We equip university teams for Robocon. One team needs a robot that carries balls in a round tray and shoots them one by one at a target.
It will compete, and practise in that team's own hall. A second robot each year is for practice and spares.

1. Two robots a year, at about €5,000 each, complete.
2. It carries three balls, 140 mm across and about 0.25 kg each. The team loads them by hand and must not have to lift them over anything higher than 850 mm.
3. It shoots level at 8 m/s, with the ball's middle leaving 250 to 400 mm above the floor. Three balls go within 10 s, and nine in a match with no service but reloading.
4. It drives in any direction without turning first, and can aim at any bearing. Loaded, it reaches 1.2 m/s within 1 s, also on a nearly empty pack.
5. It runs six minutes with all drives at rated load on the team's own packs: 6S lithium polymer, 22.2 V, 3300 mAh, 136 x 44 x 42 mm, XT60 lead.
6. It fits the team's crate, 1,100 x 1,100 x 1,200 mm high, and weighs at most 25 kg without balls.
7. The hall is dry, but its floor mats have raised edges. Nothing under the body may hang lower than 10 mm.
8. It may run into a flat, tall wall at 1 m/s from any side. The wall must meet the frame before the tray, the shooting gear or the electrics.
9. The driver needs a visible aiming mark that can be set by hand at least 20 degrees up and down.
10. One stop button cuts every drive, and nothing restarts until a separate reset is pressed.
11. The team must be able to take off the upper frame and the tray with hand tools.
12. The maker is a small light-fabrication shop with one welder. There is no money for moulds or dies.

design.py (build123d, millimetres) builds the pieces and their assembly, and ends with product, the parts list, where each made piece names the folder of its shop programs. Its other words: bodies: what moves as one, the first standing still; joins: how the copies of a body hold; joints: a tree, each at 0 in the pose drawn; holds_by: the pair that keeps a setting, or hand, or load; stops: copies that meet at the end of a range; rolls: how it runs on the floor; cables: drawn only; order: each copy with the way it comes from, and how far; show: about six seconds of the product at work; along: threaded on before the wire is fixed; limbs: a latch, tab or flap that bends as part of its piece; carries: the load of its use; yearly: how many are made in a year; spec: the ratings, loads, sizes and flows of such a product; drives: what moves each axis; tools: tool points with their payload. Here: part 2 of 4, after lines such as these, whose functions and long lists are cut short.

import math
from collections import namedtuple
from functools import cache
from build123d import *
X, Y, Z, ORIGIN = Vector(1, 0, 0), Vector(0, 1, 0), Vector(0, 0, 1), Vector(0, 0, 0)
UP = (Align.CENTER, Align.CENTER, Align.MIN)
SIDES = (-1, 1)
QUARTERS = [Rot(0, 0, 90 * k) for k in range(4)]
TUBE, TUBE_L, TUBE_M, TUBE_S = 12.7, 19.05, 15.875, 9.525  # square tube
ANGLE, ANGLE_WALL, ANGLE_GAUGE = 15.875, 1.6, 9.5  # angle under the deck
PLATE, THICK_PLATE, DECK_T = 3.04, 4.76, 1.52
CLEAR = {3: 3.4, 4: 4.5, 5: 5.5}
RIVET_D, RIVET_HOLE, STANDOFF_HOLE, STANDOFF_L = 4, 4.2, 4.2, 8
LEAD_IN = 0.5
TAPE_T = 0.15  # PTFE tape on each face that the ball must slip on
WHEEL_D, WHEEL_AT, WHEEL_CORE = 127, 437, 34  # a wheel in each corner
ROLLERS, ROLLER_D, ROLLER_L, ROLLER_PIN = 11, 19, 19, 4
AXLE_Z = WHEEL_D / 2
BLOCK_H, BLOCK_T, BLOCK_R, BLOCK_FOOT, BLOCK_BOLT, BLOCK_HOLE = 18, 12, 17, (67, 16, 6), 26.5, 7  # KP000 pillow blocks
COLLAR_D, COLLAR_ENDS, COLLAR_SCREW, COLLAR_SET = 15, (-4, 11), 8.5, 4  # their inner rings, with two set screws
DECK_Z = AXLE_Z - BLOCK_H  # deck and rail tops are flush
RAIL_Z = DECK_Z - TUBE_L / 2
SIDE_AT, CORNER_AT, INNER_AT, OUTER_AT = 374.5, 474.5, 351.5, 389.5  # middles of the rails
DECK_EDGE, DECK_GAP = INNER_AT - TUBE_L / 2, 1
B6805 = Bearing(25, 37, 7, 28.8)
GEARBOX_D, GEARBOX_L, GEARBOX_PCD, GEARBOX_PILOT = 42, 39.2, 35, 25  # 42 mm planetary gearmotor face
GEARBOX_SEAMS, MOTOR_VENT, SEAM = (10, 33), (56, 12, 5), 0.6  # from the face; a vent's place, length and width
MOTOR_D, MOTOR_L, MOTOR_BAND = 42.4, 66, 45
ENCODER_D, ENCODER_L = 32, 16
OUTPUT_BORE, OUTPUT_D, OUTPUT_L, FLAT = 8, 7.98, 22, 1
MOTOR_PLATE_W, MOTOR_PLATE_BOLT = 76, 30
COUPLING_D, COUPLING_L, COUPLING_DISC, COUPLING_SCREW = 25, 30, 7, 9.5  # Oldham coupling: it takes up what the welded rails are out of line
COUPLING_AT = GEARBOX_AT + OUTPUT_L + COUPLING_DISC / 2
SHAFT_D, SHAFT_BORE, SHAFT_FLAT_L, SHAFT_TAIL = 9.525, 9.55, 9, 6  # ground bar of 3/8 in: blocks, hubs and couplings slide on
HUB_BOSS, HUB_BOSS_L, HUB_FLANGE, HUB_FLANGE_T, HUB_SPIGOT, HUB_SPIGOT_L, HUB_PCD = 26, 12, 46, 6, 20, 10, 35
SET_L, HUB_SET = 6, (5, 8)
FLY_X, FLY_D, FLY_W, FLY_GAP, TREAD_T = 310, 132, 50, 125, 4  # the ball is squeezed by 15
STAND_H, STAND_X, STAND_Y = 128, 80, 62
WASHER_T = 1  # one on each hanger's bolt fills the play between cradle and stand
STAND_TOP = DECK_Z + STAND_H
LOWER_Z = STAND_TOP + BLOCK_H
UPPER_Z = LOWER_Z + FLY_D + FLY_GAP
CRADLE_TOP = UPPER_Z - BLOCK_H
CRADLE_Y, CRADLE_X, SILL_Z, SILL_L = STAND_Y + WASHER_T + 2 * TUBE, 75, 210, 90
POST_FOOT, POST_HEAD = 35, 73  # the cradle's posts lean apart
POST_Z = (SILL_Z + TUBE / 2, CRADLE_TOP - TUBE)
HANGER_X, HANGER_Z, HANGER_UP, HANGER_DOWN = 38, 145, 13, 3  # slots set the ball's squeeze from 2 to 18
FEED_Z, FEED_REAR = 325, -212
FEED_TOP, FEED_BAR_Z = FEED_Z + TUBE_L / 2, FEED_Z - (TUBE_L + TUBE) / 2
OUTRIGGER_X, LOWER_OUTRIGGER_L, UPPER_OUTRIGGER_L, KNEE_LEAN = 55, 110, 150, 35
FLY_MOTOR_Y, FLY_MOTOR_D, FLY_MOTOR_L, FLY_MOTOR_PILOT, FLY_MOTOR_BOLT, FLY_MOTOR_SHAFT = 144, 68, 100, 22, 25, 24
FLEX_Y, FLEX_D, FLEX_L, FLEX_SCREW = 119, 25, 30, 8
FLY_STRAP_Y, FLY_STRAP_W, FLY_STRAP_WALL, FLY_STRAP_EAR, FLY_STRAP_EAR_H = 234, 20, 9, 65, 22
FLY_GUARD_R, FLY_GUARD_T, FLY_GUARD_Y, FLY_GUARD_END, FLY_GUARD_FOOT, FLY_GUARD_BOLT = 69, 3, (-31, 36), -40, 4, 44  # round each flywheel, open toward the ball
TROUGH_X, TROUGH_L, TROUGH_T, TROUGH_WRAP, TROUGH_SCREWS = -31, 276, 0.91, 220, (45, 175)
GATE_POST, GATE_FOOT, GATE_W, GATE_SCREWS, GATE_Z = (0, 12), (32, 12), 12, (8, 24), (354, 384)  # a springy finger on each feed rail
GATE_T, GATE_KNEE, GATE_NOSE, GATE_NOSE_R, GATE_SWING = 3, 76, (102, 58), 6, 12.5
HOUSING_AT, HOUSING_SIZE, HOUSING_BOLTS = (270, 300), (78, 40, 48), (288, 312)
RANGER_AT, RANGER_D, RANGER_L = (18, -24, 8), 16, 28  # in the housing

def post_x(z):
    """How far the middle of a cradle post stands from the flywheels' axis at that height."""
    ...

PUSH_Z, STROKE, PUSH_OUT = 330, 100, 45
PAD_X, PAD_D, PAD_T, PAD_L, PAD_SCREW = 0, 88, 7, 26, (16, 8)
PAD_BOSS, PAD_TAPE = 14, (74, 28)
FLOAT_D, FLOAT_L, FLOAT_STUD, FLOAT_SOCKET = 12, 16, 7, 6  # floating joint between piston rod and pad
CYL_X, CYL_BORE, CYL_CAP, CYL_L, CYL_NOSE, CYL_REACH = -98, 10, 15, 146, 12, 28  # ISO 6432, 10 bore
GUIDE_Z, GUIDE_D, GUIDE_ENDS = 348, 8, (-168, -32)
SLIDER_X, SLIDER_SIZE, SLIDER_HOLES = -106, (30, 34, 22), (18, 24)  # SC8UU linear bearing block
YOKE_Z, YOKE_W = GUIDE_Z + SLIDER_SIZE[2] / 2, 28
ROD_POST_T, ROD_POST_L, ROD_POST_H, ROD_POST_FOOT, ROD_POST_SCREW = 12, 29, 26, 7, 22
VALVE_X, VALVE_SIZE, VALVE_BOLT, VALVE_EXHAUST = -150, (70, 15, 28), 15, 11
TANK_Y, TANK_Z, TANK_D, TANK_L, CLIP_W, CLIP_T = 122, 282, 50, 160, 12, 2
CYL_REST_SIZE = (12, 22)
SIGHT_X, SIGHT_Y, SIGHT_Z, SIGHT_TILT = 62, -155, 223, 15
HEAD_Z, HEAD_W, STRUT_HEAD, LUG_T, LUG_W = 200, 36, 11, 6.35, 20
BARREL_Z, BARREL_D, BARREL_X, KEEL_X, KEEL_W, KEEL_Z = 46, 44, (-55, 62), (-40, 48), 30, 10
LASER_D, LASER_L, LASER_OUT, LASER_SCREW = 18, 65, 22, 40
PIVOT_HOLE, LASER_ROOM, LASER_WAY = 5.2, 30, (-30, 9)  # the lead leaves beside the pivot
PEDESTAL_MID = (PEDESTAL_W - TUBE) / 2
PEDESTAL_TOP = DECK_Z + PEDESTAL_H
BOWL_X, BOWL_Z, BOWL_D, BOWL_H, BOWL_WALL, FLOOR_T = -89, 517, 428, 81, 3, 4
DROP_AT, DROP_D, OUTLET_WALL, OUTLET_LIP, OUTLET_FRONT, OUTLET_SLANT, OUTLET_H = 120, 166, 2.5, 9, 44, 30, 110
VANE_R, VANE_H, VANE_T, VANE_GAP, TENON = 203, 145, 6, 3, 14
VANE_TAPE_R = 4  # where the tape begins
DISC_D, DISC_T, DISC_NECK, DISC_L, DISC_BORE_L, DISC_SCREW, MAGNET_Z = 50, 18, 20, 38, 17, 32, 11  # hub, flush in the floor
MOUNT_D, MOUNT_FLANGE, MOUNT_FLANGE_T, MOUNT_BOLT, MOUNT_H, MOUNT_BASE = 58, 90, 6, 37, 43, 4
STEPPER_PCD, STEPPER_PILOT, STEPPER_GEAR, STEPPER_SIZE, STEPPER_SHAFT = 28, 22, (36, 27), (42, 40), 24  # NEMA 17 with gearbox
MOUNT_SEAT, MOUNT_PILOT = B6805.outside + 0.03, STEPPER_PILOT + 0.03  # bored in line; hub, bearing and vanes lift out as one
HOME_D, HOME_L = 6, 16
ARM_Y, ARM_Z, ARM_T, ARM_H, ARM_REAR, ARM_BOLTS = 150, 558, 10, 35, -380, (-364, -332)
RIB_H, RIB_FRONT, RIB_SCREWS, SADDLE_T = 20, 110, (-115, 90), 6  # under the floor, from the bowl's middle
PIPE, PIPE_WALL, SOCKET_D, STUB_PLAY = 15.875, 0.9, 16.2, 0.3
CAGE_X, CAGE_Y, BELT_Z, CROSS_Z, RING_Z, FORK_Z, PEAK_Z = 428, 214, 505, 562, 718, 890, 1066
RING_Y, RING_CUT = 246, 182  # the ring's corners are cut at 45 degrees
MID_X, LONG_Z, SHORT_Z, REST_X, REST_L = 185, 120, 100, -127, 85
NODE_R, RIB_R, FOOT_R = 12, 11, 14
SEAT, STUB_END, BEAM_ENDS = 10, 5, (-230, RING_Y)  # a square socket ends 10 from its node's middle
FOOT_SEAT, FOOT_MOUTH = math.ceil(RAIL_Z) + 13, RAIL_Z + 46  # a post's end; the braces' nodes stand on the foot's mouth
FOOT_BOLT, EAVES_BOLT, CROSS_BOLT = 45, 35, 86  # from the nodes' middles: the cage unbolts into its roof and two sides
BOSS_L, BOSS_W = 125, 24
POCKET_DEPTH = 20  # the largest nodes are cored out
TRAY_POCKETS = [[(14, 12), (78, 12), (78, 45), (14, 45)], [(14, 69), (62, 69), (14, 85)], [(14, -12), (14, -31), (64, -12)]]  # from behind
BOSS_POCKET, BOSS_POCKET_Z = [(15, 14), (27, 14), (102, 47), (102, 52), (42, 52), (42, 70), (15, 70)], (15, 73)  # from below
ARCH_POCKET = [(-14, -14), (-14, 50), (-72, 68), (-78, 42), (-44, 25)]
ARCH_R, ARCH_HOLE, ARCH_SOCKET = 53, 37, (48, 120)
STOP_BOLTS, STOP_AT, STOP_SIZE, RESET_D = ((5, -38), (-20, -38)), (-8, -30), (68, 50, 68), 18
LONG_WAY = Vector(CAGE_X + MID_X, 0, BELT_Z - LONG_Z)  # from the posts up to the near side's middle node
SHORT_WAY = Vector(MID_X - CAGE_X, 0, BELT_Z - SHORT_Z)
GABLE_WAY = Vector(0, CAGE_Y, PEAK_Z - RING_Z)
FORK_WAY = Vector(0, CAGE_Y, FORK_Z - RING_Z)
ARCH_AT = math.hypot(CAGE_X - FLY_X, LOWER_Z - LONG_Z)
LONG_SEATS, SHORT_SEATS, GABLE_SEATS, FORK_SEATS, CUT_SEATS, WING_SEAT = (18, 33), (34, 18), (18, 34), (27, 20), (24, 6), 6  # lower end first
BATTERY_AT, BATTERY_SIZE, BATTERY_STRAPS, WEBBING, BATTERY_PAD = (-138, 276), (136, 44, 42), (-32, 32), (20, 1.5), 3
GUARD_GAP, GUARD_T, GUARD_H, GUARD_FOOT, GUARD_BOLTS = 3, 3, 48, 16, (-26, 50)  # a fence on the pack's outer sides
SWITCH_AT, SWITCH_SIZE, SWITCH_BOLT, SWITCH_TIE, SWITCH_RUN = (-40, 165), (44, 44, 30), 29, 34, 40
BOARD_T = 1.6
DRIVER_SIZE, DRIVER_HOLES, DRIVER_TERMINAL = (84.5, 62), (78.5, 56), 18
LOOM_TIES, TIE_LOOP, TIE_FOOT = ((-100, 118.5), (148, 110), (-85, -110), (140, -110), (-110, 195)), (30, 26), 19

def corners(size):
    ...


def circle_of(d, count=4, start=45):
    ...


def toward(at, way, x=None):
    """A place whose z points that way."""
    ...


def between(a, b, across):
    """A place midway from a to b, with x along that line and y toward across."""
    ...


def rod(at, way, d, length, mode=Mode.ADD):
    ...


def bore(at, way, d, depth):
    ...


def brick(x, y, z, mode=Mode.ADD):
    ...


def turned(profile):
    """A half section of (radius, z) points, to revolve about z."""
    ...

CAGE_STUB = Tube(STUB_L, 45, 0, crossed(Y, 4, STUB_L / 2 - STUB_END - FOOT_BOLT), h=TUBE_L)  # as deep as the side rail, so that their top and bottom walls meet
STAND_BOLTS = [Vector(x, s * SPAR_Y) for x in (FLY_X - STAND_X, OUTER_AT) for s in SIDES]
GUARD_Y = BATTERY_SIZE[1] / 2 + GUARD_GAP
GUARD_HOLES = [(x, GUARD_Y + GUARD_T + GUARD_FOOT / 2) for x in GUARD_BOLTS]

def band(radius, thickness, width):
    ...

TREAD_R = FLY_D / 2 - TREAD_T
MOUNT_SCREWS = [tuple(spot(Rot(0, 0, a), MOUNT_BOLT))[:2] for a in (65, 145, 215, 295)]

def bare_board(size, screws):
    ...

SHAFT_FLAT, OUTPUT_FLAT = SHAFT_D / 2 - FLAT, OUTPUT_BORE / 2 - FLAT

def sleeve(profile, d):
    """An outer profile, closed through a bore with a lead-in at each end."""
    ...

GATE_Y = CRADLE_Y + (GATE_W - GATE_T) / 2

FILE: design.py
def gate_finger(side):
    """z = 0 is the top of its feed rail. The ball bends it aside, and it closes behind the ball."""
    y, low, high = side * CRADLE_Y, GATE_Z[0] - FEED_TOP, GATE_Z[1] - FEED_TOP
    nose = (GATE_NOSE[0], side * GATE_NOSE[1])
    with BuildPart() as piece:
        with BuildSketch(Plane.XY.offset(low)):
            with BuildLine():
                FilletPolyline((GATE_POST[0], side * GATE_Y), (GATE_KNEE, side * GATE_Y), nose, radius=25)
            trace(line_width=GATE_T)
            with Locations(nose):
                Circle(GATE_NOSE_R)
        extrude(amount=high - low)
        brick(GATE_POST, (y - GATE_W / 2, y + GATE_W / 2), (0, high))
        fillet([e for e in piece.edges().filter_by(Axis.Z) if abs(e.center().X - GATE_POST[1]) < 0.01 and abs(abs(e.center().Y) - GATE_Y + GATE_T / 2) < 0.01], 3)
        brick((GATE_POST[0], GATE_FOOT[0]), (y - GATE_W / 2, y + GATE_W / 2), (0, GATE_FOOT[1]))
        for x in GATE_SCREWS:
            bore((x, y, 0), Z, INSERT_D, INSERT_L + 2)
    return piece.part


@cache
def make_near_gate_finger():
    return gate_finger(-1)


@cache
def make_far_gate_finger():
    return gate_finger(1)


@cache
def make_battery_guard():
    """About the middle of the pack; z = 0 is the deck's top."""
    front, rear = BATTERY_SIZE[0] / 2, -BATTERY_SIZE[0] / 2 - GUARD_GAP
    with BuildPart() as piece:
        with BuildSketch() as wall:
            Polygon((front, GUARD_Y), (front, GUARD_Y + GUARD_T), (rear - GUARD_T, GUARD_Y + GUARD_T), (rear - GUARD_T, GUARD_GAP - GUARD_Y), (rear, GUARD_GAP - GUARD_Y), (rear, GUARD_Y), align=None)
            fillet([v for v in wall.vertices() if v.X < rear and v.Y > 0], 2 * GUARD_T)
            fillet([v for v in wall.vertices() if v.X == rear and v.Y == GUARD_Y], GUARD_T)
        extrude(amount=GUARD_H)
        foot = (GUARD_BOLTS[0] - GUARD_FOOT / 2 - GUARD_T, GUARD_BOLTS[1] + GUARD_FOOT / 2 + GUARD_T)
        brick(foot, (GUARD_Y, GUARD_Y + GUARD_T + GUARD_FOOT), (0, 4))
        for x in (foot[0], foot[1] - GUARD_T):
            with BuildSketch(Plane.YZ.offset(x)):
                Polygon((GUARD_Y, 0), (GUARD_Y + GUARD_T + GUARD_FOOT, 0), (GUARD_Y + GUARD_T + GUARD_FOOT, 4), (GUARD_Y + GUARD_T, GUARD_H - 8), (GUARD_Y, GUARD_H - 8), align=None)
            extrude(amount=GUARD_T)
        for x, y in GUARD_HOLES:
            bore((x, y, 0), Z, CLEAR[4], 4)
    return piece.part


@cache
def make_cylinder_rest():
    """About the cylinder's axis; it lies on the rear feed bar and against its front, at x = 0."""
    (length, width), bar = CYL_REST_SIZE, FEED_BAR_Z - PUSH_Z
    with BuildPart() as piece:
        with BuildSketch(Plane.YZ):
            with Locations((0, bar)):
                Rectangle(width, 4 - bar, align=(Align.CENTER, Align.MIN))
            SlotCenterPoint((0, width / 2), (0, 0), CYL_BORE + 2.2, mode=Mode.SUBTRACT)
        extrude(amount=length / 2, both=True)
        brick((-length, 0), (-width, width), (bar, bar + TUBE / 2), Mode.SUBTRACT)
    return piece.part


INSERT_D, INSERT_L = 5, 8


@cache
def make_pusher_pad():
    """The face is at x = 0 and looks along +x."""
    with BuildPart() as piece:
        rod(ORIGIN, -X, PAD_D, PAD_T)
        fillet(piece.edges().sort_by(Axis.X)[-1], 4)
        with BuildSketch(Plane.YZ):
            with PolarLocations(31, 4, 45):
                Circle(7)
        extrude(amount=-PAD_T, mode=Mode.SUBTRACT)
        brick((-PAD_L, -PAD_T), (-YOKE_W / 2, YOKE_W / 2), (-9, YOKE_Z - PUSH_Z))
        brick((-PAD_L, -PAD_BOSS), (-YOKE_W / 2, YOKE_W / 2), (-9, 9), Mode.SUBTRACT)
        bore((-PAD_BOSS, 0, 0), X, INSERT_D, INSERT_L + 2)
        for s in SIDES:
            bore((-PAD_SCREW[0], s * PAD_SCREW[1], YOKE_Z - PUSH_Z), -Z, INSERT_D, INSERT_L + 2)
    return piece.part


HOUSING_HOLES = [(FLY_X - post_x(z) - HOUSING_AT[0], z - HOUSING_AT[1]) for z in HOUSING_BOLTS]
HOUSING_GRIP, HOUSING_POCKETS = 16, (((-35, -20), (-15, 15)), ((6, 35), (-20, 20)))  # in its back


@cache
def make_sensor_housing():
    """Its back, at y = 0, lies on the cradle's post."""
    length, depth, height = HOUSING_SIZE
    with BuildPart() as piece:
        brick((-length / 2, length / 2), (-depth, 0), (-height / 2, height / 2))
        chamfer(piece.edges().filter_by(Axis.Y).group_by(Axis.X)[0], 10)
        fillet(piece.faces().sort_by(Axis.Y)[0].edges(), 7)
        for x, z in HOUSING_HOLES:
            bore((x, 0, z), -Y, CLEAR[4], depth)
            bore((x, -HOUSING_GRIP, z), -Y, 8.5, depth)
        bore(RANGER_AT, X, RANGER_D + 0.2, length)
        brick((RANGER_AT[0] - 15, RANGER_AT[0]), (RANGER_AT[1] - 3, RANGER_AT[1] + 3), (-height, RANGER_AT[2] + 3), Mode.SUBTRACT)  # the lead's way
        for x, z in HOUSING_POCKETS:
            brick(x, (RANGER_AT[1] + RANGER_D / 2 + 3 if x[0] > 0 else 5 - depth, 0), z, Mode.SUBTRACT)
    return piece.part


LASER_BACK = BARREL_X[1] + LASER_OUT - LASER_L


@cache
def make_sight_holder():
    """The pivot is the y axis; the laser looks along +x."""
    r = BARREL_D / 2
    with BuildPart() as piece:
        with BuildSketch(Plane.YZ.offset(BARREL_X[0])) as section:
            with Locations((0, BARREL_Z)):
                Circle(r)
                Rectangle(BARREL_D, r + 2, align=(Align.CENTER, Align.MAX))
            fillet(section.vertices().group_by(Axis.Y)[0], 8)
        extrude(amount=BARREL_X[1] - BARREL_X[0])
        fillet([e for f in piece.faces().filter_by(Axis.X) for e in f.edges()], 5)
        with BuildSketch(Plane.XZ) as keel:
            Polygon((KEEL_X[0], -KEEL_Z), (KEEL_X[1] - 8, -KEEL_Z), (KEEL_X[1] - 8, 4), (BARREL_X[1] + 4, 4), (BARREL_X[1] + 4, BARREL_Z - r + 4), (KEEL_X[0], BARREL_Z - r + 4), align=None)
            fillet(keel.vertices(), 4)
        extrude(amount=KEEL_W / 2, both=True)
        brick((-LUG_W - 5, LUG_W + 5), (-LUG_T / 2 - 0.5, LUG_T / 2), (-KEEL_Z, LUG_W), Mode.SUBTRACT)  # fork for the lug
        bore(ORIGIN, Y, PIVOT_HOLE, KEEL_W)
        bore(ORIGIN, -Y, 11, KEEL_W)  # the bolt's head bears on the lug, and the wing nut draws the far cheek against it
        bore((LASER_BACK, 0, BARREL_Z), X, LASER_D + 0.2, LASER_L)
        bore((LASER_BACK, 0, BARREL_Z), -X, LASER_D - 4, 3)
        bore((LASER_BACK - 3, 0, BARREL_Z), -X, LASER_ROOM, LASER_BACK - BARREL_X[0])  # room and way for the lead
        bore((*LASER_WAY, -KEEL_Z), Z, 6, KEEL_Z + BARREL_Z)
        bore((LASER_SCREW, 0, BARREL_Z), Y, CLEAR[4], r)
        bore((LASER_SCREW, r, BARREL_Z), -Y, INSERT_D, INSERT_L + 1)
    return piece.part


@cache
def make_outlet():
    """z = 0 is the underside of the bowl's floor."""
    inner, outer = DROP_D / 2, DROP_D / 2 + OUTLET_WALL
    mouth = Plane((outer, 0, -OUTLET_FRONT), x_dir=Y, z_dir=(-math.sin(math.radians(OUTLET_SLANT)), 0, math.cos(math.radians(OUTLET_SLANT))))
    with BuildPart() as piece:
        rod(ORIGIN, -Z, 2 * (outer + OUTLET_LIP), OUTLET_H)
        split(bisect_by=mouth.offset(5), keep=Keep.BOTTOM)  # a lip stiffens the slanted mouth
        rod(Z * FLOOR_T, -Z, 2 * outer, FLOOR_T + OUTLET_H)
        split(bisect_by=mouth, keep=Keep.TOP)
        with BuildSketch():  # glue flange
            Circle(outer + 5)
            with Locations((-DROP_AT, 0)):
                Circle(MOUNT_FLANGE / 2 + 1, mode=Mode.SUBTRACT)
        extrude(amount=-3)
        bore(Z * FLOOR_T, -Z, 2 * inner, FLOOR_T + OUTLET_H)
    return piece.part


@cache
def make_divider_mount():
    """z = 0 is the underside of the bowl's floor."""
    room, seat, top, base = DISC_D / 2 + 1, MOUNT_SEAT / 2, FLOOR_T - DISC_T - 1, MOUNT_BASE - MOUNT_H
    with BuildPart() as piece:
        revolve(turned([(room, 0), (room, top), (seat + LEAD_IN, top), (seat, top - LEAD_IN), (seat, top - B6805.width), (seat - 1.4, top - B6805.width), (seat - 1.4, base), (MOUNT_PILOT / 2, base),
                        (MOUNT_PILOT / 2, -MOUNT_H), (seat + 3, -MOUNT_H), (seat + 3, top - B6805.width - 4), (MOUNT_D / 2, top - 3), (MOUNT_D / 2, -MOUNT_FLANGE_T), (MOUNT_FLANGE / 2, -MOUNT_FLANGE_T), (MOUNT_FLANGE / 2, 0)]), axis=Axis.Z)
        brick((-MOUNT_FLANGE / 2 + 4, -room - 1), (-HOME_D, HOME_D), (FLOOR_T - MAGNET_Z - HOME_D, -1))
        bore((DROP_AT, 0, 0), -Z, DROP_D + 2 * OUTLET_WALL + 2, MOUNT_H)
        for x, y in MOUNT_SCREWS:
            bore((x, y, 0), -Z, CLEAR[4], MOUNT_FLANGE_T)
        for x, y in circle_of(STEPPER_PCD):
            bore((x, y, -MOUNT_H), Z, CLEAR[3], MOUNT_BASE)
        bore((0, 0, FLOOR_T - DISC_SCREW), -X, 6, MOUNT_D)  # for the key of the hub's set screw
        bore((0, 0, FLOOR_T - MAGNET_Z), -X, HOME_D + 0.2, MOUNT_FLANGE)
    return piece.part


def tray_arm(side):
    """About the bowl's axis; z = 0 is the underside of its floor."""
    y, z, r = side * ARM_Y, ARM_Z - BOWL_Z, BOWL_D / 2
    wall = -math.sqrt(r * r - ARM_Y * ARM_Y)
    with BuildPart() as piece:
        with BuildSketch(Plane.XY.offset(-RIB_H)):  # saddle on the wall
            Circle(r + SADDLE_T)
            with Locations((-r, y - side * 14)):
                Rectangle(r, 46, mode=Mode.INTERSECT)
        extrude(amount=RIB_H + z + ARM_H / 2)
        brick((ARM_REAR - BOWL_X, wall), (y - ARM_T / 2, y + ARM_T / 2), (z - ARM_H / 2, z + ARM_H / 2))
        bore(ORIGIN, Z, BOWL_D + 0.1, BOWL_H)
        bore(ORIGIN, -Z, BOWL_D - 16, RIB_H)
        brick((wall, RIB_FRONT), (y - ARM_T / 2, y + ARM_T / 2), (-RIB_H, 0))
        chamfer(piece.faces().sort_by(Axis.X)[0].edges(), 1)
        for x in ARM_BOLTS:
            bore((x - BOWL_X, y - ARM_T, z), Y, CLEAR[4], 2 * ARM_T)
        for x in RIB_SCREWS:
            bore((x, y, 0), -Z, CLEAR[4], RIB_H)
    return piece.part


@cache
def make_near_tray_arm():
    return tray_arm(-1)


@cache
def make_far_tray_arm():
    return tray_arm(1)


# ================================================================ cage nodes
# A socket runs along way from seat to mouth, measured from at; with a seat under 0 the tube passes through.
Socket = namedtuple("Socket", "way seat mouth at", defaults=(ORIGIN,))


def tip(socket):
    return socket.at + socket.way.normalized() * (socket.mouth + 2)


def heel(socket):
    return socket.at + socket.way.normalized() * (socket.seat - 2)


def mouths(socket):
    """The planes in which the tube leaves the node, looking outward."""
    way = socket.way.normalized()
    return [Plane(socket.at + way * socket.mouth, z_dir=way)] + ([Plane(socket.at + way * socket.seat, z_dir=-way)] if socket.seat < 0 else [])


def web(points, sockets, r=NODE_R, ring=None):
    """A rounded slab, r beyond the points on every side, cut square at the sockets' mouths."""
    plane = Plane(points[0], z_dir=(points[1] - points[0]).cross(points[-1] - points[0]))
    with BuildPart() as slab:
        with BuildSketch(plane):
            Polygon(*[tuple(plane.to_local_coords(p))[:2] for p in points], align=None)
            offset(amount=r)
            if ring:
                with Locations(tuple(plane.to_local_coords(ring[0]))[:2]):
                    Circle(ring[1])
        extrude(amount=r, both=True)
        fillet([e for f in slab.faces().filter_by(Axis(ORIGIN, plane.z_dir)) for e in f.edges()], r - 1)
        for mouth in (m for s in sockets for m in mouths(s)):
            if 0 < max((p - mouth.origin).dot(mouth.z_dir) for p in points) < 2.1:
                split(bisect_by=mouth, keep=Keep.BOTTOM)
    return slab.part


def socket_holes(sockets):
    for s in sockets:
        r, out = SOCKET_D / 2, 2 * NODE_R
        start = [(0, s.seat - out), (r + LEAD_IN, s.seat - out), (r + LEAD_IN, s.seat), (r, s.seat + LEAD_IN)] if s.seat < 0 else [(0, s.seat), (r, s.seat)]
        place = toward(s.at, s.way)
        revolve(place * turned([*start, (r, s.mouth - LEAD_IN), (r + LEAD_IN, s.mouth), (r + LEAD_IN, s.mouth + out), (0, s.mouth + out)]), axis=Axis(s.at, s.way), mode=Mode.SUBTRACT)


def node(sockets, points, rib=None):
    with BuildPart() as piece:
        add(web(points, sockets))
        if rib:
            add(web(rib, sockets, RIB_R))
        socket_holes(sockets)
    return piece.part


def pocket(plane, points, depth):
    with BuildPart() as core:
        with BuildSketch(plane) as outline:
            Polygon(*points, align=None)
            fillet(outline.vertices(), 2)
        extrude(amount=depth, dir=plane.z_dir)
    add(core.part, mode=Mode.SUBTRACT)


def cross_bolt(at):
    """A bolt's way along x, between seats as far apart as a node is thick."""
    bore(Vector(at) - X * NODE_R, X, CLEAR[4], 2 * NODE_R)
    for s in SIDES:
        bore(Vector(at) + X * (s * NODE_R), X * s, 12, FOOT_R - NODE_R)


@cache
def make_foot_node():
    post, stub = Socket(Z, FOOT_SEAT - RAIL_Z, FOOT_MOUTH - RAIL_Z), Socket(Y, 0, 76)
    w, h = (CAGE_STUB.w + STUB_PLAY) / 2, (CAGE_STUB.h + STUB_PLAY) / 2
    with BuildPart() as piece:
        add(web([ORIGIN, tip(stub), tip(post)], [post, stub], FOOT_R))
        socket_holes([post])
        brick((-w, w), (-STUB_END, stub.mouth), (-h, h), Mode.SUBTRACT)
        cross_bolt(Y * FOOT_BOLT)
    return piece.part


@cache
def make_long_brace_node():
    post, brace = Socket(Z, FOOT_MOUTH - LONG_Z, 55), Socket(LONG_WAY, LONG_SEATS[0], 66)
    return node([post, brace], [heel(post), tip(brace), tip(post)])


@cache
def make_short_brace_node():
    post, brace = Socket(Z, FOOT_MOUTH - SHORT_Z, 78), Socket(SHORT_WAY, SHORT_SEATS[0], 90)
    return node([post, brace], [heel(post), tip(brace), tip(post)])


@cache
def make_arch_node():
    """The far long brace ends in a ring that passes round the lower flywheel's motor."""
    way, centre = Vector(-LONG_WAY.X, 0, LONG_WAY.Z).normalized(), Vector(FLY_X - CAGE_X, 0, LOWER_Z - LONG_Z)
    post, brace = Socket(Z, FOOT_MOUTH - LONG_Z, 46), Socket(way, ARCH_AT + ARCH_SOCKET[0], ARCH_AT + ARCH_SOCKET[1])
    across = way.cross(Y) * 16
    with BuildPart() as piece:
        add(web([heel(post), tip(post), centre - across, tip(brace), centre + across, way * 50 + across / 2], [post, brace], ring=(centre, ARCH_R)))
        bore(centre - Y * NODE_R, Y, 2 * ARCH_HOLE, 2 * NODE_R)
        pocket(Plane.XZ.offset(-NODE_R), ARCH_POCKET, POCKET_DEPTH)
        socket_holes([post, brace])
    return piece.part


@cache
def make_middle_node():
    rail, long, short = Socket(X, -62, 55), Socket(-LONG_WAY, LONG_SEATS[1], 76), Socket(-SHORT_WAY, SHORT_SEATS[1], 64)
    return node([rail, long, short], [heel(rail), tip(long), tip(short), tip(rail)])


@cache
def make_stop_node():
    with BuildPart() as piece:
        add(make_middle_node())
        for x, z in STOP_BOLTS:  # for the stop button
            bore((x, -NODE_R, z), Y, CLEAR[4], 2 * NODE_R)
    return piece.part


@cache
def make_tray_rest():
    """A sleeve on the near rail; the bowl's rim lies on its flat."""
    with BuildPart() as piece:
        revolve(sleeve([(NODE_R - 1.5, -REST_L / 2), (NODE_R + 1, 10 - REST_L / 2), (NODE_R + 1, REST_L / 2 - 10), (NODE_R - 1.5, REST_L / 2)], SOCKET_D), axis=Axis.Z)
        split(bisect_by=Plane.YZ.offset(BOWL_Z - BELT_Z), keep=Keep.BOTTOM)
    return piece.part


@cache
def make_rail_node():
    post, rail = Socket(Z, -43, 24), Socket(-X, SEAT, 46)
    return node([post, rail], [heel(post), tip(rail), tip(post)])


def tray_node(inward):
    """Post, side rail, two cross tubes, and a boss with the slot for the tray's arm."""
    y, z = inward * (CAGE_Y - ARM_Y), ARM_Z - BELT_Z
    post, rail = Socket(Z, -36, 88), Socket(X, SEAT, 88)
    lower, upper = Socket(Y * inward, SEAT, 96), Socket(Y * inward, SEAT, 96, Z * (CROSS_Z - BELT_Z))
    root = abs(y) + BOSS_W / 2
    with BuildPart() as piece:
        add(web([heel(post), tip(lower), tip(upper), tip(post)], [post, lower, upper]))
        add(web([Z * -26, tip(rail), Z * 26], [rail], RIB_R))
        with BuildSketch(Plane.YZ.offset(4)):
            with Locations((inward * root / 2, z)):
                RectangleRounded(root, ARM_H + 26, 9)
        with BuildSketch(Plane.YZ.offset(BOSS_L)):
            with Locations((y, z)):
                RectangleRounded(BOSS_W, ARM_H + 10, 6)
        loft(ruled=True)
        with BuildSketch(Plane.YZ):
            with Locations((inward * lower.mouth, upper.at.Z / 2)):
                SlotOverall(34, 20)
        extrude(amount=NODE_R, both=True, mode=Mode.SUBTRACT)
        for outline in TRAY_POCKETS:
            pocket(Plane.YZ.offset(-NODE_R), [(inward * side, up) for side, up in outline], POCKET_DEPTH)
        pocket(Plane.XY.offset(BOSS_POCKET_Z[0]), [(along, inward * side) for along, side in BOSS_POCKET], BOSS_POCKET_Z[1] - BOSS_POCKET_Z[0])
        socket_holes([post, rail, lower, upper])
        brick((ARM_REAR + CAGE_X - 1, BOSS_L), (y - ARM_T / 2 - 0.15, y + ARM_T / 2 + 0.15), (z - ARM_H / 2 - 0.15, z + ARM_H / 2 + 0.15), Mode.SUBTRACT)
        for x in ARM_BOLTS:
            bore((x + CAGE_X, inward * root, z), Y * -inward, CLEAR[4], BOSS_W)
            bore((x + CAGE_X, inward * (root - BOSS_W), z), Y * -inward, 9, root)
    return piece.part


@cache
def make_near_tray_node():
    with BuildPart() as piece:
        add(tray_node(1))
        for z in (BELT_Z, CROSS_Z):
            cross_bolt((0, CROSS_BOLT, z - BELT_Z))
    return piece.part


@cache
def make_far_tray_node():
    return tray_node(-1)


def eaves_node(end, side):
    """On top of a post. The beam is pushed in through the far nodes."""
    rise, seat, mouth = (GABLE_WAY, GABLE_SEATS[0], 72) if end < 0 else (FORK_WAY, FORK_SEATS[0], 60)
    corner = Y * (side * (RING_Y - CAGE_Y))
    post, rafter = Socket(-Z, SEAT, 58), Socket(Vector(0, -side * rise.Y, rise.Z), seat, mouth)
    beam = Socket(Y * -side, 0, 48, Y * (BEAM_ENDS[0] + CAGE_Y)) if side < 0 else Socket(-Y, 0, 0, corner + Y * 45)
    beam = beam._replace(mouth=46 + abs(beam.at.Y))
    cut = Socket(Vector(-end, side, 0), CUT_SEATS[0], 82, corner)
    with BuildPart() as piece:
        add(node([post, beam, rafter, cut], [tip(post), tip(beam), tip(rafter), corner], [Y * (-side * 8), corner, tip(cut)]))
        cross_bolt(Z * -EAVES_BOLT)
    return piece.part


@cache
def make_rear_near_node():
    return eaves_node(-1, -1)


@cache
def make_rear_far_node():
    return eaves_node(-1, 1)


@cache
def make_front_near_node():
    return eaves_node(1, -1)


@cache
def make_front_far_node():
    return eaves_node(1, 1)


@cache
def make_beam_plug():
    r = PIPE / 2 - PIPE_WALL - 0.1
    with BuildPart() as piece:
        revolve(turned([(0, -12), (r - LEAD_IN, -12), (r, LEAD_IN - 12), (r, 0), (PIPE / 2, 0), (PIPE / 2, 10), (PIPE / 2 - 2, 12), (0, 12)]), axis=Axis.Z)
    return piece.part


@cache
def make_wing_node():
    wing, cut = Socket(-X, WING_SEAT, 64), Socket(Vector(1, -1, 0), CUT_SEATS[1], 64)
    return node([wing, cut], [ORIGIN, tip(wing), tip(cut)])


@cache
def make_tee_node():
    beam, mast = Socket(Y, -44, 44), Socket(Z, SEAT, 40)
    return node([beam, mast], [heel(beam), tip(beam), tip(mast)])


@cache
def make_peak_node():
    mast, ridge = Socket(-Z, SEAT, 62), Socket(X, SEAT, 56)
    near, far = (Socket(Vector(0, s * GABLE_WAY.Y, -GABLE_WAY.Z), GABLE_SEATS[1], 76) for s in SIDES)
    return node([mast, ridge, near, far], [ORIGIN, tip(near), Z * -42, tip(far)], [Z * -1, tip(ridge), Z * -36])


@cache
def make_elbow_node():
    mast, ridge = Socket(-Z, SEAT, 46), Socket(-X, SEAT, 46)
    return node([mast, ridge], [ORIGIN, tip(mast), tip(ridge)])


@cache
def make_fork_node():
    mast = Socket(Z, -46, 38)
    rafters = [Socket(Vector(0, s * FORK_WAY.Y, -FORK_WAY.Z), FORK_SEATS[1], 58) for s in SIDES]
    with BuildPart() as piece:
        rod(Z * mast.seat, Z, 2 * NODE_R, mast.mouth - mast.seat)
        for s in rafters:
            rod(s.way.normalized() * 4, s.way, 2 * RIB_R + 1, s.mouth - 4)
        socket_holes([mast, *rafters])
    return piece.part


# ================================================================ bought units
@cache
def make_omni_body():
    """Two discs with a pin in each roller's pocket; the axis is z."""
    pitch = WHEEL_D / 2 - ROLLER_D / 2
    with BuildPart() as piece:
        Cylinder(pitch - ROLLER_D / 2 - 1.5, WHEEL_CORE)
        for row in SIDES:
            turn = 180 + 90 * (row + 1) / ROLLERS
            with BuildSketch(Plane.XY.offset(row * ROLLER_ROW)):
                Circle(pitch + 6)
                with PolarLocations(pitch + 4, ROLLERS, turn):
                    Rectangle(ROLLER_D + 9, ROLLER_L + 0.6, mode=Mode.SUBTRACT)
            extrude(amount=6, both=True)
        with Locations(*ROLLER_PLACES):
            Cylinder(ROLLER_PIN / 2, ROLLER_L + 2)
        Hole(HUB_SPIGOT / 2)
        with Locations(*circle_of(HUB_PCD)):
            Hole(CLEAR[4] / 2)
        with PolarLocations(29, 4):
            Hole(8)
    return piece.part


ROLLER_ROW = ROLLER_D / 2 + 0.25
ROLLER_PLACES = [Rot(0, 0, 180 + 360 * (k + (row + 1) / 4) / ROLLERS) * Pos(WHEEL_D / 2 - ROLLER_D / 2, 0, row * ROLLER_ROW) * Rot(90, 0, 0) for row in SIDES for k in range(ROLLERS)]


@cache
def make_omni_roller():
    end = ROLLER_D / 2 - WHEEL_D / 2 + math.sqrt(WHEEL_D ** 2 - ROLLER_L ** 2) / 2
    hole, half = ROLLER_PIN / 2 + 0.04, ROLLER_L / 2
    with BuildPart() as piece:
        with BuildSketch(Plane.XZ):
            with BuildLine():
                Polyline((end, half), (hole, half), (hole, -half), (end, -half))
                ThreePointArc((end, -half), (ROLLER_D / 2, 0), (end, half))
            make_face()
        revolve(axis=Axis.Z)
    return piece.part


@cache
def make_pillow_block():
    """The shaft runs along z; the foot is toward -y."""
    length, width, high = BLOCK_FOOT
    with BuildPart() as piece:
        with BuildSketch():
            Circle(BLOCK_R)
            Polygon((-BLOCK_R, 0), (-BLOCK_R - 2, high - BLOCK_H), (BLOCK_R + 2, high - BLOCK_H), (BLOCK_R, 0), align=None)
            Circle(COLLAR_D / 2 + 0.05, mode=Mode.SUBTRACT)
        extrude(amount=BLOCK_T / 2, both=True)
        for s in SIDES:  # the shields lie back in the housing
            bore(Z * (s * BLOCK_T / 2), Z * -s, 2 * BLOCK_R - 8, 2)
        with BuildSketch(Plane.XZ.offset(BLOCK_H)):
            SlotOverall(length, width)
            with Locations(*[(s * BLOCK_BOLT, 0) for s in SIDES]):
                Circle(BLOCK_HOLE / 2, mode=Mode.SUBTRACT)
        extrude(amount=-high)
    return piece.part


@cache
def make_block_collar():
    """The pillow block's inner ring; its set screws are toward +z."""
    with BuildPart() as piece:
        rod(Z * COLLAR_ENDS[0], Z, COLLAR_D, COLLAR_ENDS[1] - COLLAR_ENDS[0])
        Hole(SHAFT_BORE / 2)
        for way in (X, Y):
            bore(Z * COLLAR_SCREW, way, 4, COLLAR_D)
    return piece.part


@cache
def make_wheel_coupling():
    """Two hubs and the disc that slides between them, as one; the gearbox is toward -z"""
    with BuildPart() as piece:
        Cylinder(COUPLING_D / 2, COUPLING_L)
        chamfer(piece.edges().filter_by(GeomType.CIRCLE), LEAD_IN)
        for s, d in zip(SIDES, (OUTPUT_BORE, SHAFT_BORE)):
            bore(Z * (s * COUPLING_DISC / 2), Z * s, d, COUPLING_L)
            seam(COUPLING_D, s * COUPLING_DISC / 2)
            for way in (X, Y):
                bore(Z * (s * COUPLING_SCREW), way, 4, COUPLING_D)
    return piece.part


@cache
def make_flywheel_tread():
    """An endless band, as it sits stretched on the rim."""
    return band(TREAD_R, TREAD_T, FLY_W)


@cache
def make_vane_tape():
    """One strip, folded round the vane's tip, so that no edge lies where the ball slides."""
    with BuildPart() as piece:
        brick((VANE_TAPE_R, VANE_R + TAPE_T), (-VANE_T / 2 - TAPE_T, VANE_T / 2 + TAPE_T), (0, VANE_H))
        brick((0, VANE_R), (-VANE_T / 2, VANE_T / 2), (0, VANE_H), Mode.SUBTRACT)
    return piece.part


@cache
def make_pad_tape():
    with BuildPart() as piece:
        Box(*PAD_TAPE, TAPE_T, align=UP)
    return piece.part


@cache
def make_gate_tape():
    """Half way round a finger's nose, on the side toward -y."""
    with BuildPart() as piece:
        add(band(GATE_NOSE_R, TAPE_T, GATE_Z[1] - GATE_Z[0]))
        split(bisect_by=Plane.XZ)
    return piece.part


@cache
def make_floating_joint():
    """Its stud points to +z."""
    with BuildPart() as piece:
        rod(ORIGIN, -Z, FLOAT_D, FLOAT_L - FLOAT_SOCKET)
        extrude(hexagon(7, -FLOAT_L), amount=FLOAT_SOCKET)
        rod(ORIGIN, Z, 4, FLOAT_STUD)
        bore(Z * -FLOAT_L, Z, 4, FLOAT_SOCKET)
    return piece.part


def seam(d, z):
    revolve(turned([(d / 2 - SEAM / 2, z), (d / 2 + SEAM / 2, z - SEAM), (d / 2 + SEAM / 2, z + SEAM)]), axis=Axis.Z, mode=Mode.SUBTRACT)


def gear_case(d, length, pilot, pcd, thread):
    """A gearbox's face is z = 0; its shaft points to +z."""
    with BuildPart() as piece:
        rod(ORIGIN, -Z, d, length)
        chamfer(piece.edges().sort_by(Axis.Z)[-1], 1)
        rod(ORIGIN, Z, pilot, 2)
        bore(Z * 2, -Z, OUTPUT_D + 0.06, 14)
        for x, y in circle_of(pcd):
            bore((x, y, 0), -Z, thread, 6)
    return piece.part


def output_shaft(length, flat):
    with BuildPart() as piece:
        rod(Z * -12, Z, OUTPUT_D, length + 12)
        chamfer(piece.edges().sort_by(Axis.Z)[-1], LEAD_IN)
        brick((OUTPUT_FLAT, OUTPUT_D), (-OUTPUT_D, OUTPUT_D), (length - flat, length), Mode.SUBTRACT)
    return piece.part


@cache
def make_drive_gearbox():
    with BuildPart() as piece:
        add(gear_case(GEARBOX_D, GEARBOX_L, GEARBOX_PILOT, GEARBOX_PCD, 4))
        for z in GEARBOX_SEAMS:
            seam(GEARBOX_D, -z)
    return piece.part


@cache
def make_drive_motor():
    with BuildPart() as piece:
        rod(Z * -GEARBOX_L, -Z, MOTOR_D, MOTOR_L)
        rod(Z * (-GEARBOX_L - 6), -Z, MOTOR_BAND, 40)
        for side in (Plane.XZ, -Plane.XZ):
            with BuildSketch(Plane(side.z_dir * MOTOR_D / 2 + Z * (-GEARBOX_L - MOTOR_VENT[0]), x_dir=X, z_dir=side.z_dir)):
                SlotOverall(*MOTOR_VENT[1:])
            extrude(amount=-3, mode=Mode.SUBTRACT)
    return piece.part


@cache
def make_drive_encoder():
    with BuildPart() as piece:
        rod(Z * (-GEARBOX_L - MOTOR_L), -Z, MOTOR_D, 3)
        rod(Z * (-GEARBOX_L - MOTOR_L), -Z, ENCODER_D, ENCODER_L)
        chamfer(piece.edges().sort_by(Axis.Z)[0], 2)
    return piece.part


@cache
def make_drive_output():
    return output_shaft(OUTPUT_L, 12)

@cache
def make_flywheel_motor():
    with BuildPart() as piece:
        rod(ORIGIN, -Z, FLY_MOTOR_D, FLY_MOTOR_L)
        chamfer(piece.edges().filter_by(GeomType.CIRCLE), 1.5)
        rod(ORIGIN, Z, FLY_MOTOR_PILOT, 3)
        rod(Z * -FLY_MOTOR_L, -Z, ENCODER_D, ENCODER_L)
        bore(Z * 3, -Z, OUTPUT_D + 0.06, 15)
        for s in SIDES:
            bore((0, s * FLY_MOTOR_BOLT, 0), -Z, 5, 10)
    return piece.part


@cache
def make_flywheel_motor_shaft():
    return output_shaft(FLY_MOTOR_SHAFT, 14)


@cache
def make_flexible_coupling():
    with BuildPart() as piece:
        Cylinder(FLEX_D / 2, FLEX_L)
        chamfer(piece.edges().filter_by(GeomType.CIRCLE), LEAD_IN)
        for s, d in zip(SIDES, (SHAFT_BORE, OUTPUT_BORE)):
            bore(ORIGIN, Z * s, d, FLEX_L)
            bore(Z * (s * FLEX_SCREW), X, 4, FLEX_D)
    return piece.part


@cache
def make_stepper():
    with BuildPart() as piece:
        add(gear_case(*STEPPER_GEAR, STEPPER_PILOT, STEPPER_PCD, 3))
        with BuildSketch(Plane.XY.offset(-STEPPER_GEAR[1])) as frame:
            Rectangle(STEPPER_SIZE[0], STEPPER_SIZE[0])
            chamfer(frame.vertices(), 4)
        extrude(amount=-STEPPER_SIZE[1])
        brick((-6, 6), (STEPPER_SIZE[0] / 2, STEPPER_SIZE[0] / 2 + 6), (STEPPER_PLUG - 3, STEPPER_PLUG + 3))
    return piece.part


STEPPER_PLUG = 6 - STEPPER_GEAR[1] - STEPPER_SIZE[1]


@cache
def make_stepper_output():
    return output_shaft(STEPPER_SHAFT, 15)


CYL_PORTS, PORT_L, PISTON_L, AIR_WAY = (-6, 6 - CYL_L), 22, 10, 2
PISTON_FRONT = -(CYL_L - STROKE - PISTON_L) / 2


@cache
def make_air_cylinder():
    """The mounting face is z = 0; the rod points to +z, the ports to +x."""
    with BuildPart() as piece:
        rod(ORIGIN, -Z, CYL_BORE + 2, CYL_L)
        for z, way in ((0, -Z), (-CYL_L, Z)):
            rod(Z * z, way, CYL_CAP, 12)
            rod(Z * z, -way, CYL_NOSE, 12)
        for z in CYL_PORTS:
            rod(Z * z, X, 8, PORT_L)
        for z, way in zip(CYL_PORTS, (-Z, Z)):
            bore((3.5, 0, z), X, AIR_WAY, PORT_L)
            bore((3.5, 0, z), way, AIR_WAY, -PISTON_FRONT)
        bore(Z * PISTON_FRONT, -Z, CYL_BORE, STROKE + PISTON_L)
        bore(Z * PISTON_FRONT, Z, 4.06, CYL_REACH - PISTON_FRONT)
    return piece.part


@cache
def make_piston_rod():
    """As it stands when it is drawn in."""
    with BuildPart() as piece:
        rod(Z * (PISTON_FRONT - STROKE), -Z, CYL_BORE - 0.06, PISTON_L)
        rod(Z * CYL_REACH, -Z, 4, CYL_REACH - PISTON_FRONT + STROKE)
    return piece.part


@cache
def make_reed_switch():
    with BuildPart() as piece:
        Cylinder(CYL_BORE / 2 + 2, 6)
        brick((CYL_BORE / 2 + 1.2, CYL_BORE / 2 + 7), (-3, 3), (-9, 9))
        Hole(CYL_BORE / 2 + 1)
    return piece.part


@cache
def make_guide_rod():
    with BuildPart() as piece:
        Cylinder(GUIDE_D / 2 - 0.005, GUIDE_ENDS[1] - GUIDE_ENDS[0] + 2 * ROD_POST_T)
        chamfer(piece.edges().filter_by(GeomType.CIRCLE), LEAD_IN)
    return piece.part


@cache
def make_slider():
    with BuildPart() as piece:
        Box(*SLIDER_SIZE)
        chamfer(piece.edges().filter_by(Axis.X).group_by(Axis.Z)[0], 5)
        bore(X * -SLIDER_SIZE[0], X, GUIDE_D + 0.03, 2 * SLIDER_SIZE[0])
        for x, y in corners(SLIDER_HOLES):
            bore((x, y, SLIDER_SIZE[2] / 2), -Z, 4, 8)
    return piece.part


VALVE_DROP, VALVE_PORTS = VALVE_SIZE[2] - 5, (7, -7)
EXHAUSTS = [(s * VALVE_EXHAUST, -VALVE_SIZE[1] / 2) for s in SIDES]


@cache
def make_air_valve():
    """Its back, at y = 0, lies on the rail; the origin is between its screws."""
    with BuildPart() as piece:
        brick((-VALVE_SIZE[0] / 2, VALVE_SIZE[0] / 2), (-VALVE_SIZE[1], 0), (-VALVE_DROP, 5))
        fillet(piece.edges().filter_by(Axis.X), 1.5)
        for x in VALVE_PORTS:
            rod((x, -VALVE_SIZE[1], -14), -Y, 8, 10)
        rod((0, -VALVE_SIZE[1] / 2, -VALVE_DROP), -Z, 8, 10)
        for s in SIDES:
            bore((s * VALVE_BOLT, 0, 0), -Y, 3.2, VALVE_SIZE[1])
        for x, y in EXHAUSTS:
            bore((x, y, -VALVE_DROP), Z, 5, 6)
    return piece.part


@cache
def make_exhaust_throttle():
    """Its M5 stud points to -z; the needle is set from the other end."""
    with BuildPart() as piece:
        extrude(hexagon(8), amount=4)
        for way, d, length in ((-Z, 5, 5), (Z, 7, 12), (Z, 4, 16)):
            rod(ORIGIN, way, d, length)
        brick((-0.4, 0.4), (-2, 2), (15, 16), Mode.SUBTRACT)
    return piece.part


@cache
def make_air_tank():
    """It lies along x, with a port at the rear; the filling valve and the safety valve are on a tee at the front."""
    with BuildPart() as piece:
        rod(X * (-TANK_L / 2), X, TANK_D, TANK_L)
        fillet(piece.edges().filter_by(GeomType.CIRCLE), 14)
        with BuildPart(mode=Mode.SUBTRACT) as room:
            rod(X * (8 - TANK_L / 2), X, TANK_D - 4, TANK_L - 12)
            fillet(room.edges().filter_by(GeomType.CIRCLE), 12)
        rod(X * (TANK_L / 2), X, 12, 14)
        rod(X * (TANK_L / 2 + 7), Y, 8, 24)
        rod(X * (TANK_L / 2 + 7), -Z, 10, 24)
        bore(X * (-TANK_L / 2), X, 10, 8)
    return piece.part


@cache
def make_tank_clip():
    """About the tank's axis; its tab reaches up to the feed rail."""
    back, bolt = TANK_Y - CRADLE_Y - TUBE / 2, FEED_Z - TANK_Z
    with BuildPart() as piece:
        with BuildSketch(Plane.YZ):
            Circle(back)
            with Locations((-back, 0)):
                Rectangle(CLIP_T, bolt + CLIP_W / 2, align=Align.MIN)
            Circle(TANK_D / 2, mode=Mode.SUBTRACT)
        extrude(amount=CLIP_W / 2, both=True)
        bore((0, -back, bolt), Y, 5.3, CLIP_T)
    return piece.part


REGULATOR_L = 40


@cache
def make_air_regulator():
    with BuildPart() as piece:
        rod(ORIGIN, X, 10, 7)
        brick((10 - REGULATOR_L, 0), (-12, 12), (-12, 12))
        rod((10 - REGULATOR_L, 0, 0), -X, 9, 10)
        rod((5 - REGULATOR_L / 2, 12, 0), Y, 20, 26)
        bore(X * -REGULATOR_L, X, AIR_WAY + 0.5, 2 * REGULATOR_L)
    return piece.part


def barrel(d, length):
    with BuildPart() as piece:
        Cylinder(d / 2, length, align=UP)
        chamfer(piece.edges().filter_by(GeomType.CIRCLE), 0.2 if d < 8 else LEAD_IN)
    return piece.part


def casing(size):
    with BuildPart() as piece:
        Box(*size, align=UP)
        fillet(piece.edges().filter_by(Axis.Z), 3)
    return piece.part


@cache
def make_laser():
    with BuildPart() as piece:
        add(barrel(LASER_D, LASER_L))
        bore(Z * LASER_L, -Z, 8, 3)
    return piece.part


@cache
def make_battery():
    with BuildPart() as piece:
        Box(*BATTERY_SIZE, align=UP)
        fillet(piece.edges().filter_by(Axis.X), 3)
    return piece.part


@cache
def make_battery_strap():
    """A loop round the pack and through the deck; z = 0 is the deck's top."""
    w, h = BATTERY_SIZE[1], BATTERY_SIZE[2] + BATTERY_PAD + DECK_T
    with BuildPart() as piece:
        with BuildSketch(Plane.YZ):
            with Locations((0, h / 2 - DECK_T)):
                RectangleRounded(w + 2 * WEBBING[1], h + 2 * WEBBING[1], 2)
                RectangleRounded(w, h, 0.5, mode=Mode.SUBTRACT)
        extrude(amount=WEBBING[0] / 2, both=True)
    return piece.part


@cache
def make_main_switch():
    with BuildPart() as piece:
        add(casing(SWITCH_SIZE))
        with BuildSketch():
            SlotCenterToCenter(2 * SWITCH_BOLT, 13)
            with Locations(*[(s * SWITCH_BOLT, 0) for s in SIDES]):
                Circle(CLEAR[4] / 2, mode=Mode.SUBTRACT)
        extrude(amount=4)
        rod(Z * SWITCH_SIZE[2], Z, 26, 5)
        brick((-16, 16), (-4, 4), (SWITCH_SIZE[2] + 5, SWITCH_SIZE[2] + 17))
    return piece.part


@cache
def make_stop_box():
    """Its back, at y = 0, lies on the node; the button looks along -y."""
    with BuildPart() as piece:
        Box(*STOP_SIZE, align=(Align.CENTER, Align.MAX, Align.CENTER))
        fillet(piece.edges().filter_by(Axis.Y), 6)
        rod(Y * -STOP_SIZE[1], -Y, 29, 8)
        rod(RESET_AT, -X, RESET_D + 4, 4)
        for x, z in STOP_HOLES:
            bore((x, 0, z), -Y, 4, 8)
    return piece.part


STOP_HOLES = [(x - STOP_AT[0], z - STOP_AT[1]) for x, z in STOP_BOLTS]
RESET_AT = Vector(STOP_SIZE[0] / 2 + 4, -STOP_SIZE[1] / 2, 0)


@cache
def make_stop_button():
    with BuildPart() as piece:
        rod(Y * (-STOP_SIZE[1] - 8), -Y, 20, 7)
        rod(Y * (-STOP_SIZE[1] - 15), -Y, 40, 12)
        fillet(piece.edges().sort_by(Axis.Y)[0], 7)
    return piece.part


@cache
def make_motor_driver():
    """Terminals at +x, the signal plug at -x."""
    end = DRIVER_SIZE[0] / 2
    with BuildPart() as piece:
        add(bare_board(DRIVER_SIZE, corners(DRIVER_HOLES)))
        brick((end - 9, end), (-DRIVER_TERMINAL - 5, DRIVER_TERMINAL + 5), (BOARD_T, BOARD_T + 12))
        brick((-end, 8 - end), (-7, 7), (BOARD_T, BOARD_T + 7))
        with Locations(Pos(0, 0, BOARD_T)):
            with GridLocations(11, 12, 2, 4):
                Box(7, 7, 2.3, align=UP)
            with Locations((22, -9), (22, 9)):
                Cylinder(5, 12, align=UP)
    return piece.part


@cache
def make_loom_tie():
    """It sticks to the deck at z = 0; the cables pass along x."""
    width, drop = TIE_LOOP
    with BuildPart() as piece:
        with BuildSketch(Plane.YZ):
            with Locations((0, -(drop + 3) / 2)):
                RectangleRounded(width + 2, drop - 1, 4)
                RectangleRounded(width, drop - 3, 3, mode=Mode.SUBTRACT)
        extrude(amount=2.4, both=True)
        brick((-TIE_FOOT / 2, TIE_FOOT / 2), (-TIE_FOOT / 2, TIE_FOOT / 2), (-3.5, 0))
    return piece.part


def grommet(size):
    """z = 0 is the deck's underside."""
    hole, neck = size[0] / 2, size[1] / 2
    with BuildPart() as piece:
        revolve(turned([(hole, -1.5), (neck + 0.5, -1.5), (neck + 1.5, 0), (neck, 0), (neck, DECK_T), (neck + 2, DECK_T), (neck + 2, DECK_T + 1.5), (hole, DECK_T + 1.5)]), axis=Axis.Z)
    return piece.part


# ================================================================ standard parts
@cache
def ring(inner, outer, length):
    return band(inner / 2, (outer - inner) / 2, length)


def inner_ring(bearing):
    return ring(bearing.bore, bearing.ring, bearing.width)


def outer_ring(bearing):
    return ring(bearing.ring + 0.1, bearing.outside, bearing.width)


def hexagon(across, at=0):
    with BuildSketch(Plane.XY.offset(at)) as outline:
        RegularPolygon(across / 2, 6, major_radius=False)
    return outline.sketch


@cache
def cap_screw(d, length):
    head, key = {3: (5.5, 2.5), 4: (7, 3), 5: (8.5, 4)}[d]
    with BuildPart() as piece:
        revolve(turned([(0, -length), (d / 2, -length), (d / 2, 0), (head / 2, 0), (head / 2, d), (0, d)]), axis=Axis.Z)
        extrude(hexagon(key, d), amount=-0.55 * d, mode=Mode.SUBTRACT)
    return piece.part


@cache
def button_screw(d, length):
    head, high, key = 1.9 * d, 0.55 * d, 0.625 * d
    with BuildPart() as piece:
        revolve(turned([(0, -length), (d / 2, -length), (d / 2, 0), (head / 2, 0), (head / 2, 0.15 * high), (0.38 * head, 0.6 * high), (0.21 * head, high), (0, high)]), axis=Axis.Z)
        extrude(hexagon(key, high), amount=-0.6 * high, mode=Mode.SUBTRACT)
    return piece.part


@cache
def sunk_screw(length):
    with BuildPart() as piece:
        revolve(turned([(0, -length), (2, -length), (2, -2.48), (4.48, 0), (0, 0)]), axis=Axis.Z)
        extrude(hexagon(2.5), amount=-1.8, mode=Mode.SUBTRACT)
    return piece.part


@cache
def set_screw(length, d=4):
    tip = {4: 1.55, 5: 2}[d]
    with BuildPart() as piece:
        revolve(turned([(0, -length), (tip, -length), (d / 2, d / 2 - tip - length), (d / 2, 0), (0, 0)]), axis=Axis.Z)
        extrude(hexagon(d / 2), amount=-d / 2, mode=Mode.SUBTRACT)
    return piece.part


@cache
def nut(d, across, high, collar=0):
    with BuildPart() as piece:
        extrude(hexagon(across), amount=high)
        if collar:
            rod(Z * high, Z, 0.9 * across, collar)
        Hole(d / 2)
    return piece.part


def lock_nut(d):
    return nut(d, *{3: (5.5, 2.4, 1.6), 4: (7, 3.2, 1.8), 5: (8, 4.7, 1.5)}[d])


def washer():
    return ring(5.3, 10, WASHER_T)


@cache
def make_wing_nut():
    with BuildPart() as piece:
        Cone(5, 4, 6.5, align=UP)
        with BuildSketch(Plane.XZ):
            for s in SIDES:
                Polygon(*[(s * x, z) for x, z in ((3, 2.3), (5, 2.3), (12.5, 9), (12.5, 11.5), (8.5, 13), (3, 6.5))][::s], align=None)
        extrude(amount=1, both=True)
        Hole(5 / 2)
    return piece.part


@cache
def make_rivet():
    grip, r = DECK_T + ANGLE_WALL, RIVET_D / 2
    with BuildPart() as piece:
        revolve(turned([(0, -grip - 2.4), (2.4, -grip - 1.6), (3.5, -grip), (r, -grip), (r, 0), (3.5, 0), (2.4, 1.6), (0, 2.4)]), axis=Axis.Z)
    return piece.part


@cache
def make_insert():
    with BuildPart() as piece:
        rod(ORIGIN, -Z, INSERT_D, INSERT_L)
        Hole(4 / 2)
    return piece.part


# ================================================================ places
def radial(r, way=1, y=0, z=0):
    """On each wheel's axle, with x upward."""
    return [q * toward((r, y, AXLE_Z + z), X * way, Z) for q in QUARTERS]


def upright(r, way=1):
    """On each wheel's axle, with y upward."""
    return [q * toward((r, 0, AXLE_Z), X * way, Y * way) for q in QUARTERS]


def across(y, way=1):
    """On the lower and the upper flywheel's axle, with x upward."""
    return [toward((FLY_X, y, z), Y * way, Z) for z in FLY_Z]


def at(points, z, way=Z):
    return [toward((*tuple(p)[:2], z), way) for p in points]


def on_flat(places, r, z=0):
    """A set screw with its tip on a flat that faces x."""
    return [p * toward((r + SET_L, 0, z), X) for p in places]


def on_shaft(places, z, length, flat=SHAFT_FLAT, d=SHAFT_D):
    """Two set screws at a right angle: the first on the flat that faces x, the second on the round."""
    return [p * toward(way * (r + length) + Z * z, way) for p in places for way, r in ((X, flat), (Y, d / 2))]


def frame_of(centre, x, y):
    """The two tubes along x and the two along y of a mitred frame."""
    c = Vector(centre)
    return ([between(c + (s * x, s * y, 0), c + (-s * x, s * y, 0), Y * -s) for s in SIDES], [between(c + (s * x, -y, 0), c + (s * x, y, 0), X * -s) for s in SIDES])


def laid(start, way, seat):
    return toward(Vector(start) + way.normalized() * seat, way)


FLY_Z, FLY_Y = (LOWER_Z, UPPER_Z), (STAND_Y, CRADLE_Y)
RAIL_UNDER, DECK_UNDER = DECK_Z - TUBE_L, DECK_Z - DECK_T
CROSSWISE = Rot(0, 0, 90)
STAND_SIDES, STAND_ENDS = frame_of((FLY_X, 0, STAND_TOP - TUBE / 2), STAND_X, STAND_Y)
CRADLE_SIDES, CRADLE_ENDS = frame_of((FLY_X, 0, CRADLE_TOP - TUBE / 2), CRADLE_X, CRADLE_Y)
PEDESTAL_RAILS = sum(frame_of((SIGHT_X, SIGHT_Y, PEDESTAL_TOP - TUBE / 2), PEDESTAL_MID, PEDESTAL_MID), [])
CRADLE_POSTS = [between((FLY_X + e * POST_FOOT, s * CRADLE_Y, POST_Z[0]), (FLY_X + e * POST_HEAD, s * CRADLE_Y, POST_Z[1]), X * e) for e in SIDES for s in SIDES]
CRADLE_OUT = CRADLE_Y + TUBE / 2
FLY_SEATS = [toward((FLY_X, s * y, z), Y * -s, X * s) for z, y in zip(FLY_Z, FLY_Y) for s in SIDES]
WHEEL_SEATS = [p for pair in zip(upright(OUTER_AT), upright(CORNER_AT, -1)) for p in pair]
WHEEL_FEET, FLY_FEET = ([p * toward((e * BLOCK_BOLT, -BLOCK_H, 0), Y) for p in seats for e in SIDES] for seats in (WHEEL_SEATS, FLY_SEATS))
WHEEL_COLLARS, FLY_COLLARS = ([toward(p.position, p.z_axis.direction, Z) for p in seats] for seats in (WHEEL_SEATS, FLY_SEATS))
COUPLING_SCREWS = [p for c in radial(COUPLING_AT) for p in on_shaft([c], -COUPLING_SCREW, SET_L, OUTPUT_FLAT, OUTPUT_D) + on_shaft([c], COUPLING_SCREW, SET_L)]
HUBS = radial(WHEEL_AT - WHEEL_CORE / 2, -1) + across(FLY_W / 2)
HANGER_BOLTS = [(Vector(FLY_X + e * HANGER_X, s * (STAND_Y + TUBE / 2), STAND_TOP - TUBE / 2), Y * s) for s in SIDES for e in SIDES]
FLY_STRAP_BOLTS = [(FLY_X + e * OUTRIGGER_X, FLY_STRAP_Y) for e in SIDES]
CYLINDER = toward((CYL_X, 0, PUSH_Z), X, Y)
ROD_POSTS = [Pos(x, s * CRADLE_Y, FEED_TOP) * Rot(0, 0, a) for s in SIDES for x, a in zip(GUIDE_ENDS, (180, 0))]
VALVE = Pos(VALVE_X, CRADLE_Y - TUBE / 2, FEED_Z)
HOUSING = Pos(HOUSING_AT[0], -CRADLE_OUT, HOUSING_AT[1])
LONG_SLEEVES = [q * toward((DECK_EDGE, s * MOTOR_PLATE_BOLT, RAIL_Z), X) for q in QUARTERS for s in SIDES] + at(STAND_BOLTS[2:], DECK_Z, -Z)
SHORT_SLEEVES = [toward((x, s * (CRADLE_Y - TUBE / 2), FEED_Z), Y * s) for s in SIDES for x in TROUGH_SCREWS] + [HOUSING * toward((x, 0, z), Y) for x, z in HOUSING_HOLES]
FLY_GUARD_BOLTS = [(FLY_X + e * reach, s * FLY_GUARD_BOLT, top) for reach, top in ((STAND_X, STAND_TOP), (CRADLE_X, CRADLE_TOP)) for e in SIDES for s in SIDES]
SHORT_SLEEVES += [toward((x, y, z), -Z) if x > FLY_X else toward((x, y, z - TUBE), Z) for x, y, z in FLY_GUARD_BOLTS]
GATE_FEET = [toward((x, s * CRADLE_Y, FEED_TOP), -Z) for s in SIDES for x in GATE_SCREWS]
PAD_BACK = PAD_X - PAD_BOSS
WIDE_SLEEVES = [toward(p, -way) for p, way in HANGER_BOLTS] + at(FLY_STRAP_BOLTS, CRADLE_TOP, -Z)
TIE_PLACES = [*[Pos(x, y, DECK_UNDER) for x, y in LOOM_TIES], toward((SWITCH_AT[0], SWITCH_AT[1] + SWITCH_TIE, DECK_Z), -Z, Y)]
PEDESTAL = Pos(SIGHT_X, SIGHT_Y, 0)
SIGHT = Pos(SIGHT_X, SIGHT_Y, SIGHT_Z) * Rot(0, -SIGHT_TILT, 0)
BOWL = Pos(BOWL_X, 0, BOWL_Z)
DIVIDER = BOWL * Pos(0, 0, FLOOR_T)
STEPPER = BOWL * Pos(0, 0, -MOUNT_H)
NEAR, FAR = Rot(0, 0, 0), Rot(0, 0, 180)  # the cage's far side is its near side turned round
MIDDLE = Pos(MID_X, -CAGE_Y, BELT_Z)
STOP = FAR * MIDDLE * Pos(STOP_AT[0], -NODE_R, STOP_AT[1])
FOOT_BOLTS = [h * toward((e * CAGE_X, FOOT_BOLT - CAGE_Y, RAIL_Z), X * e) for h in (NEAR, FAR) for e in SIDES]
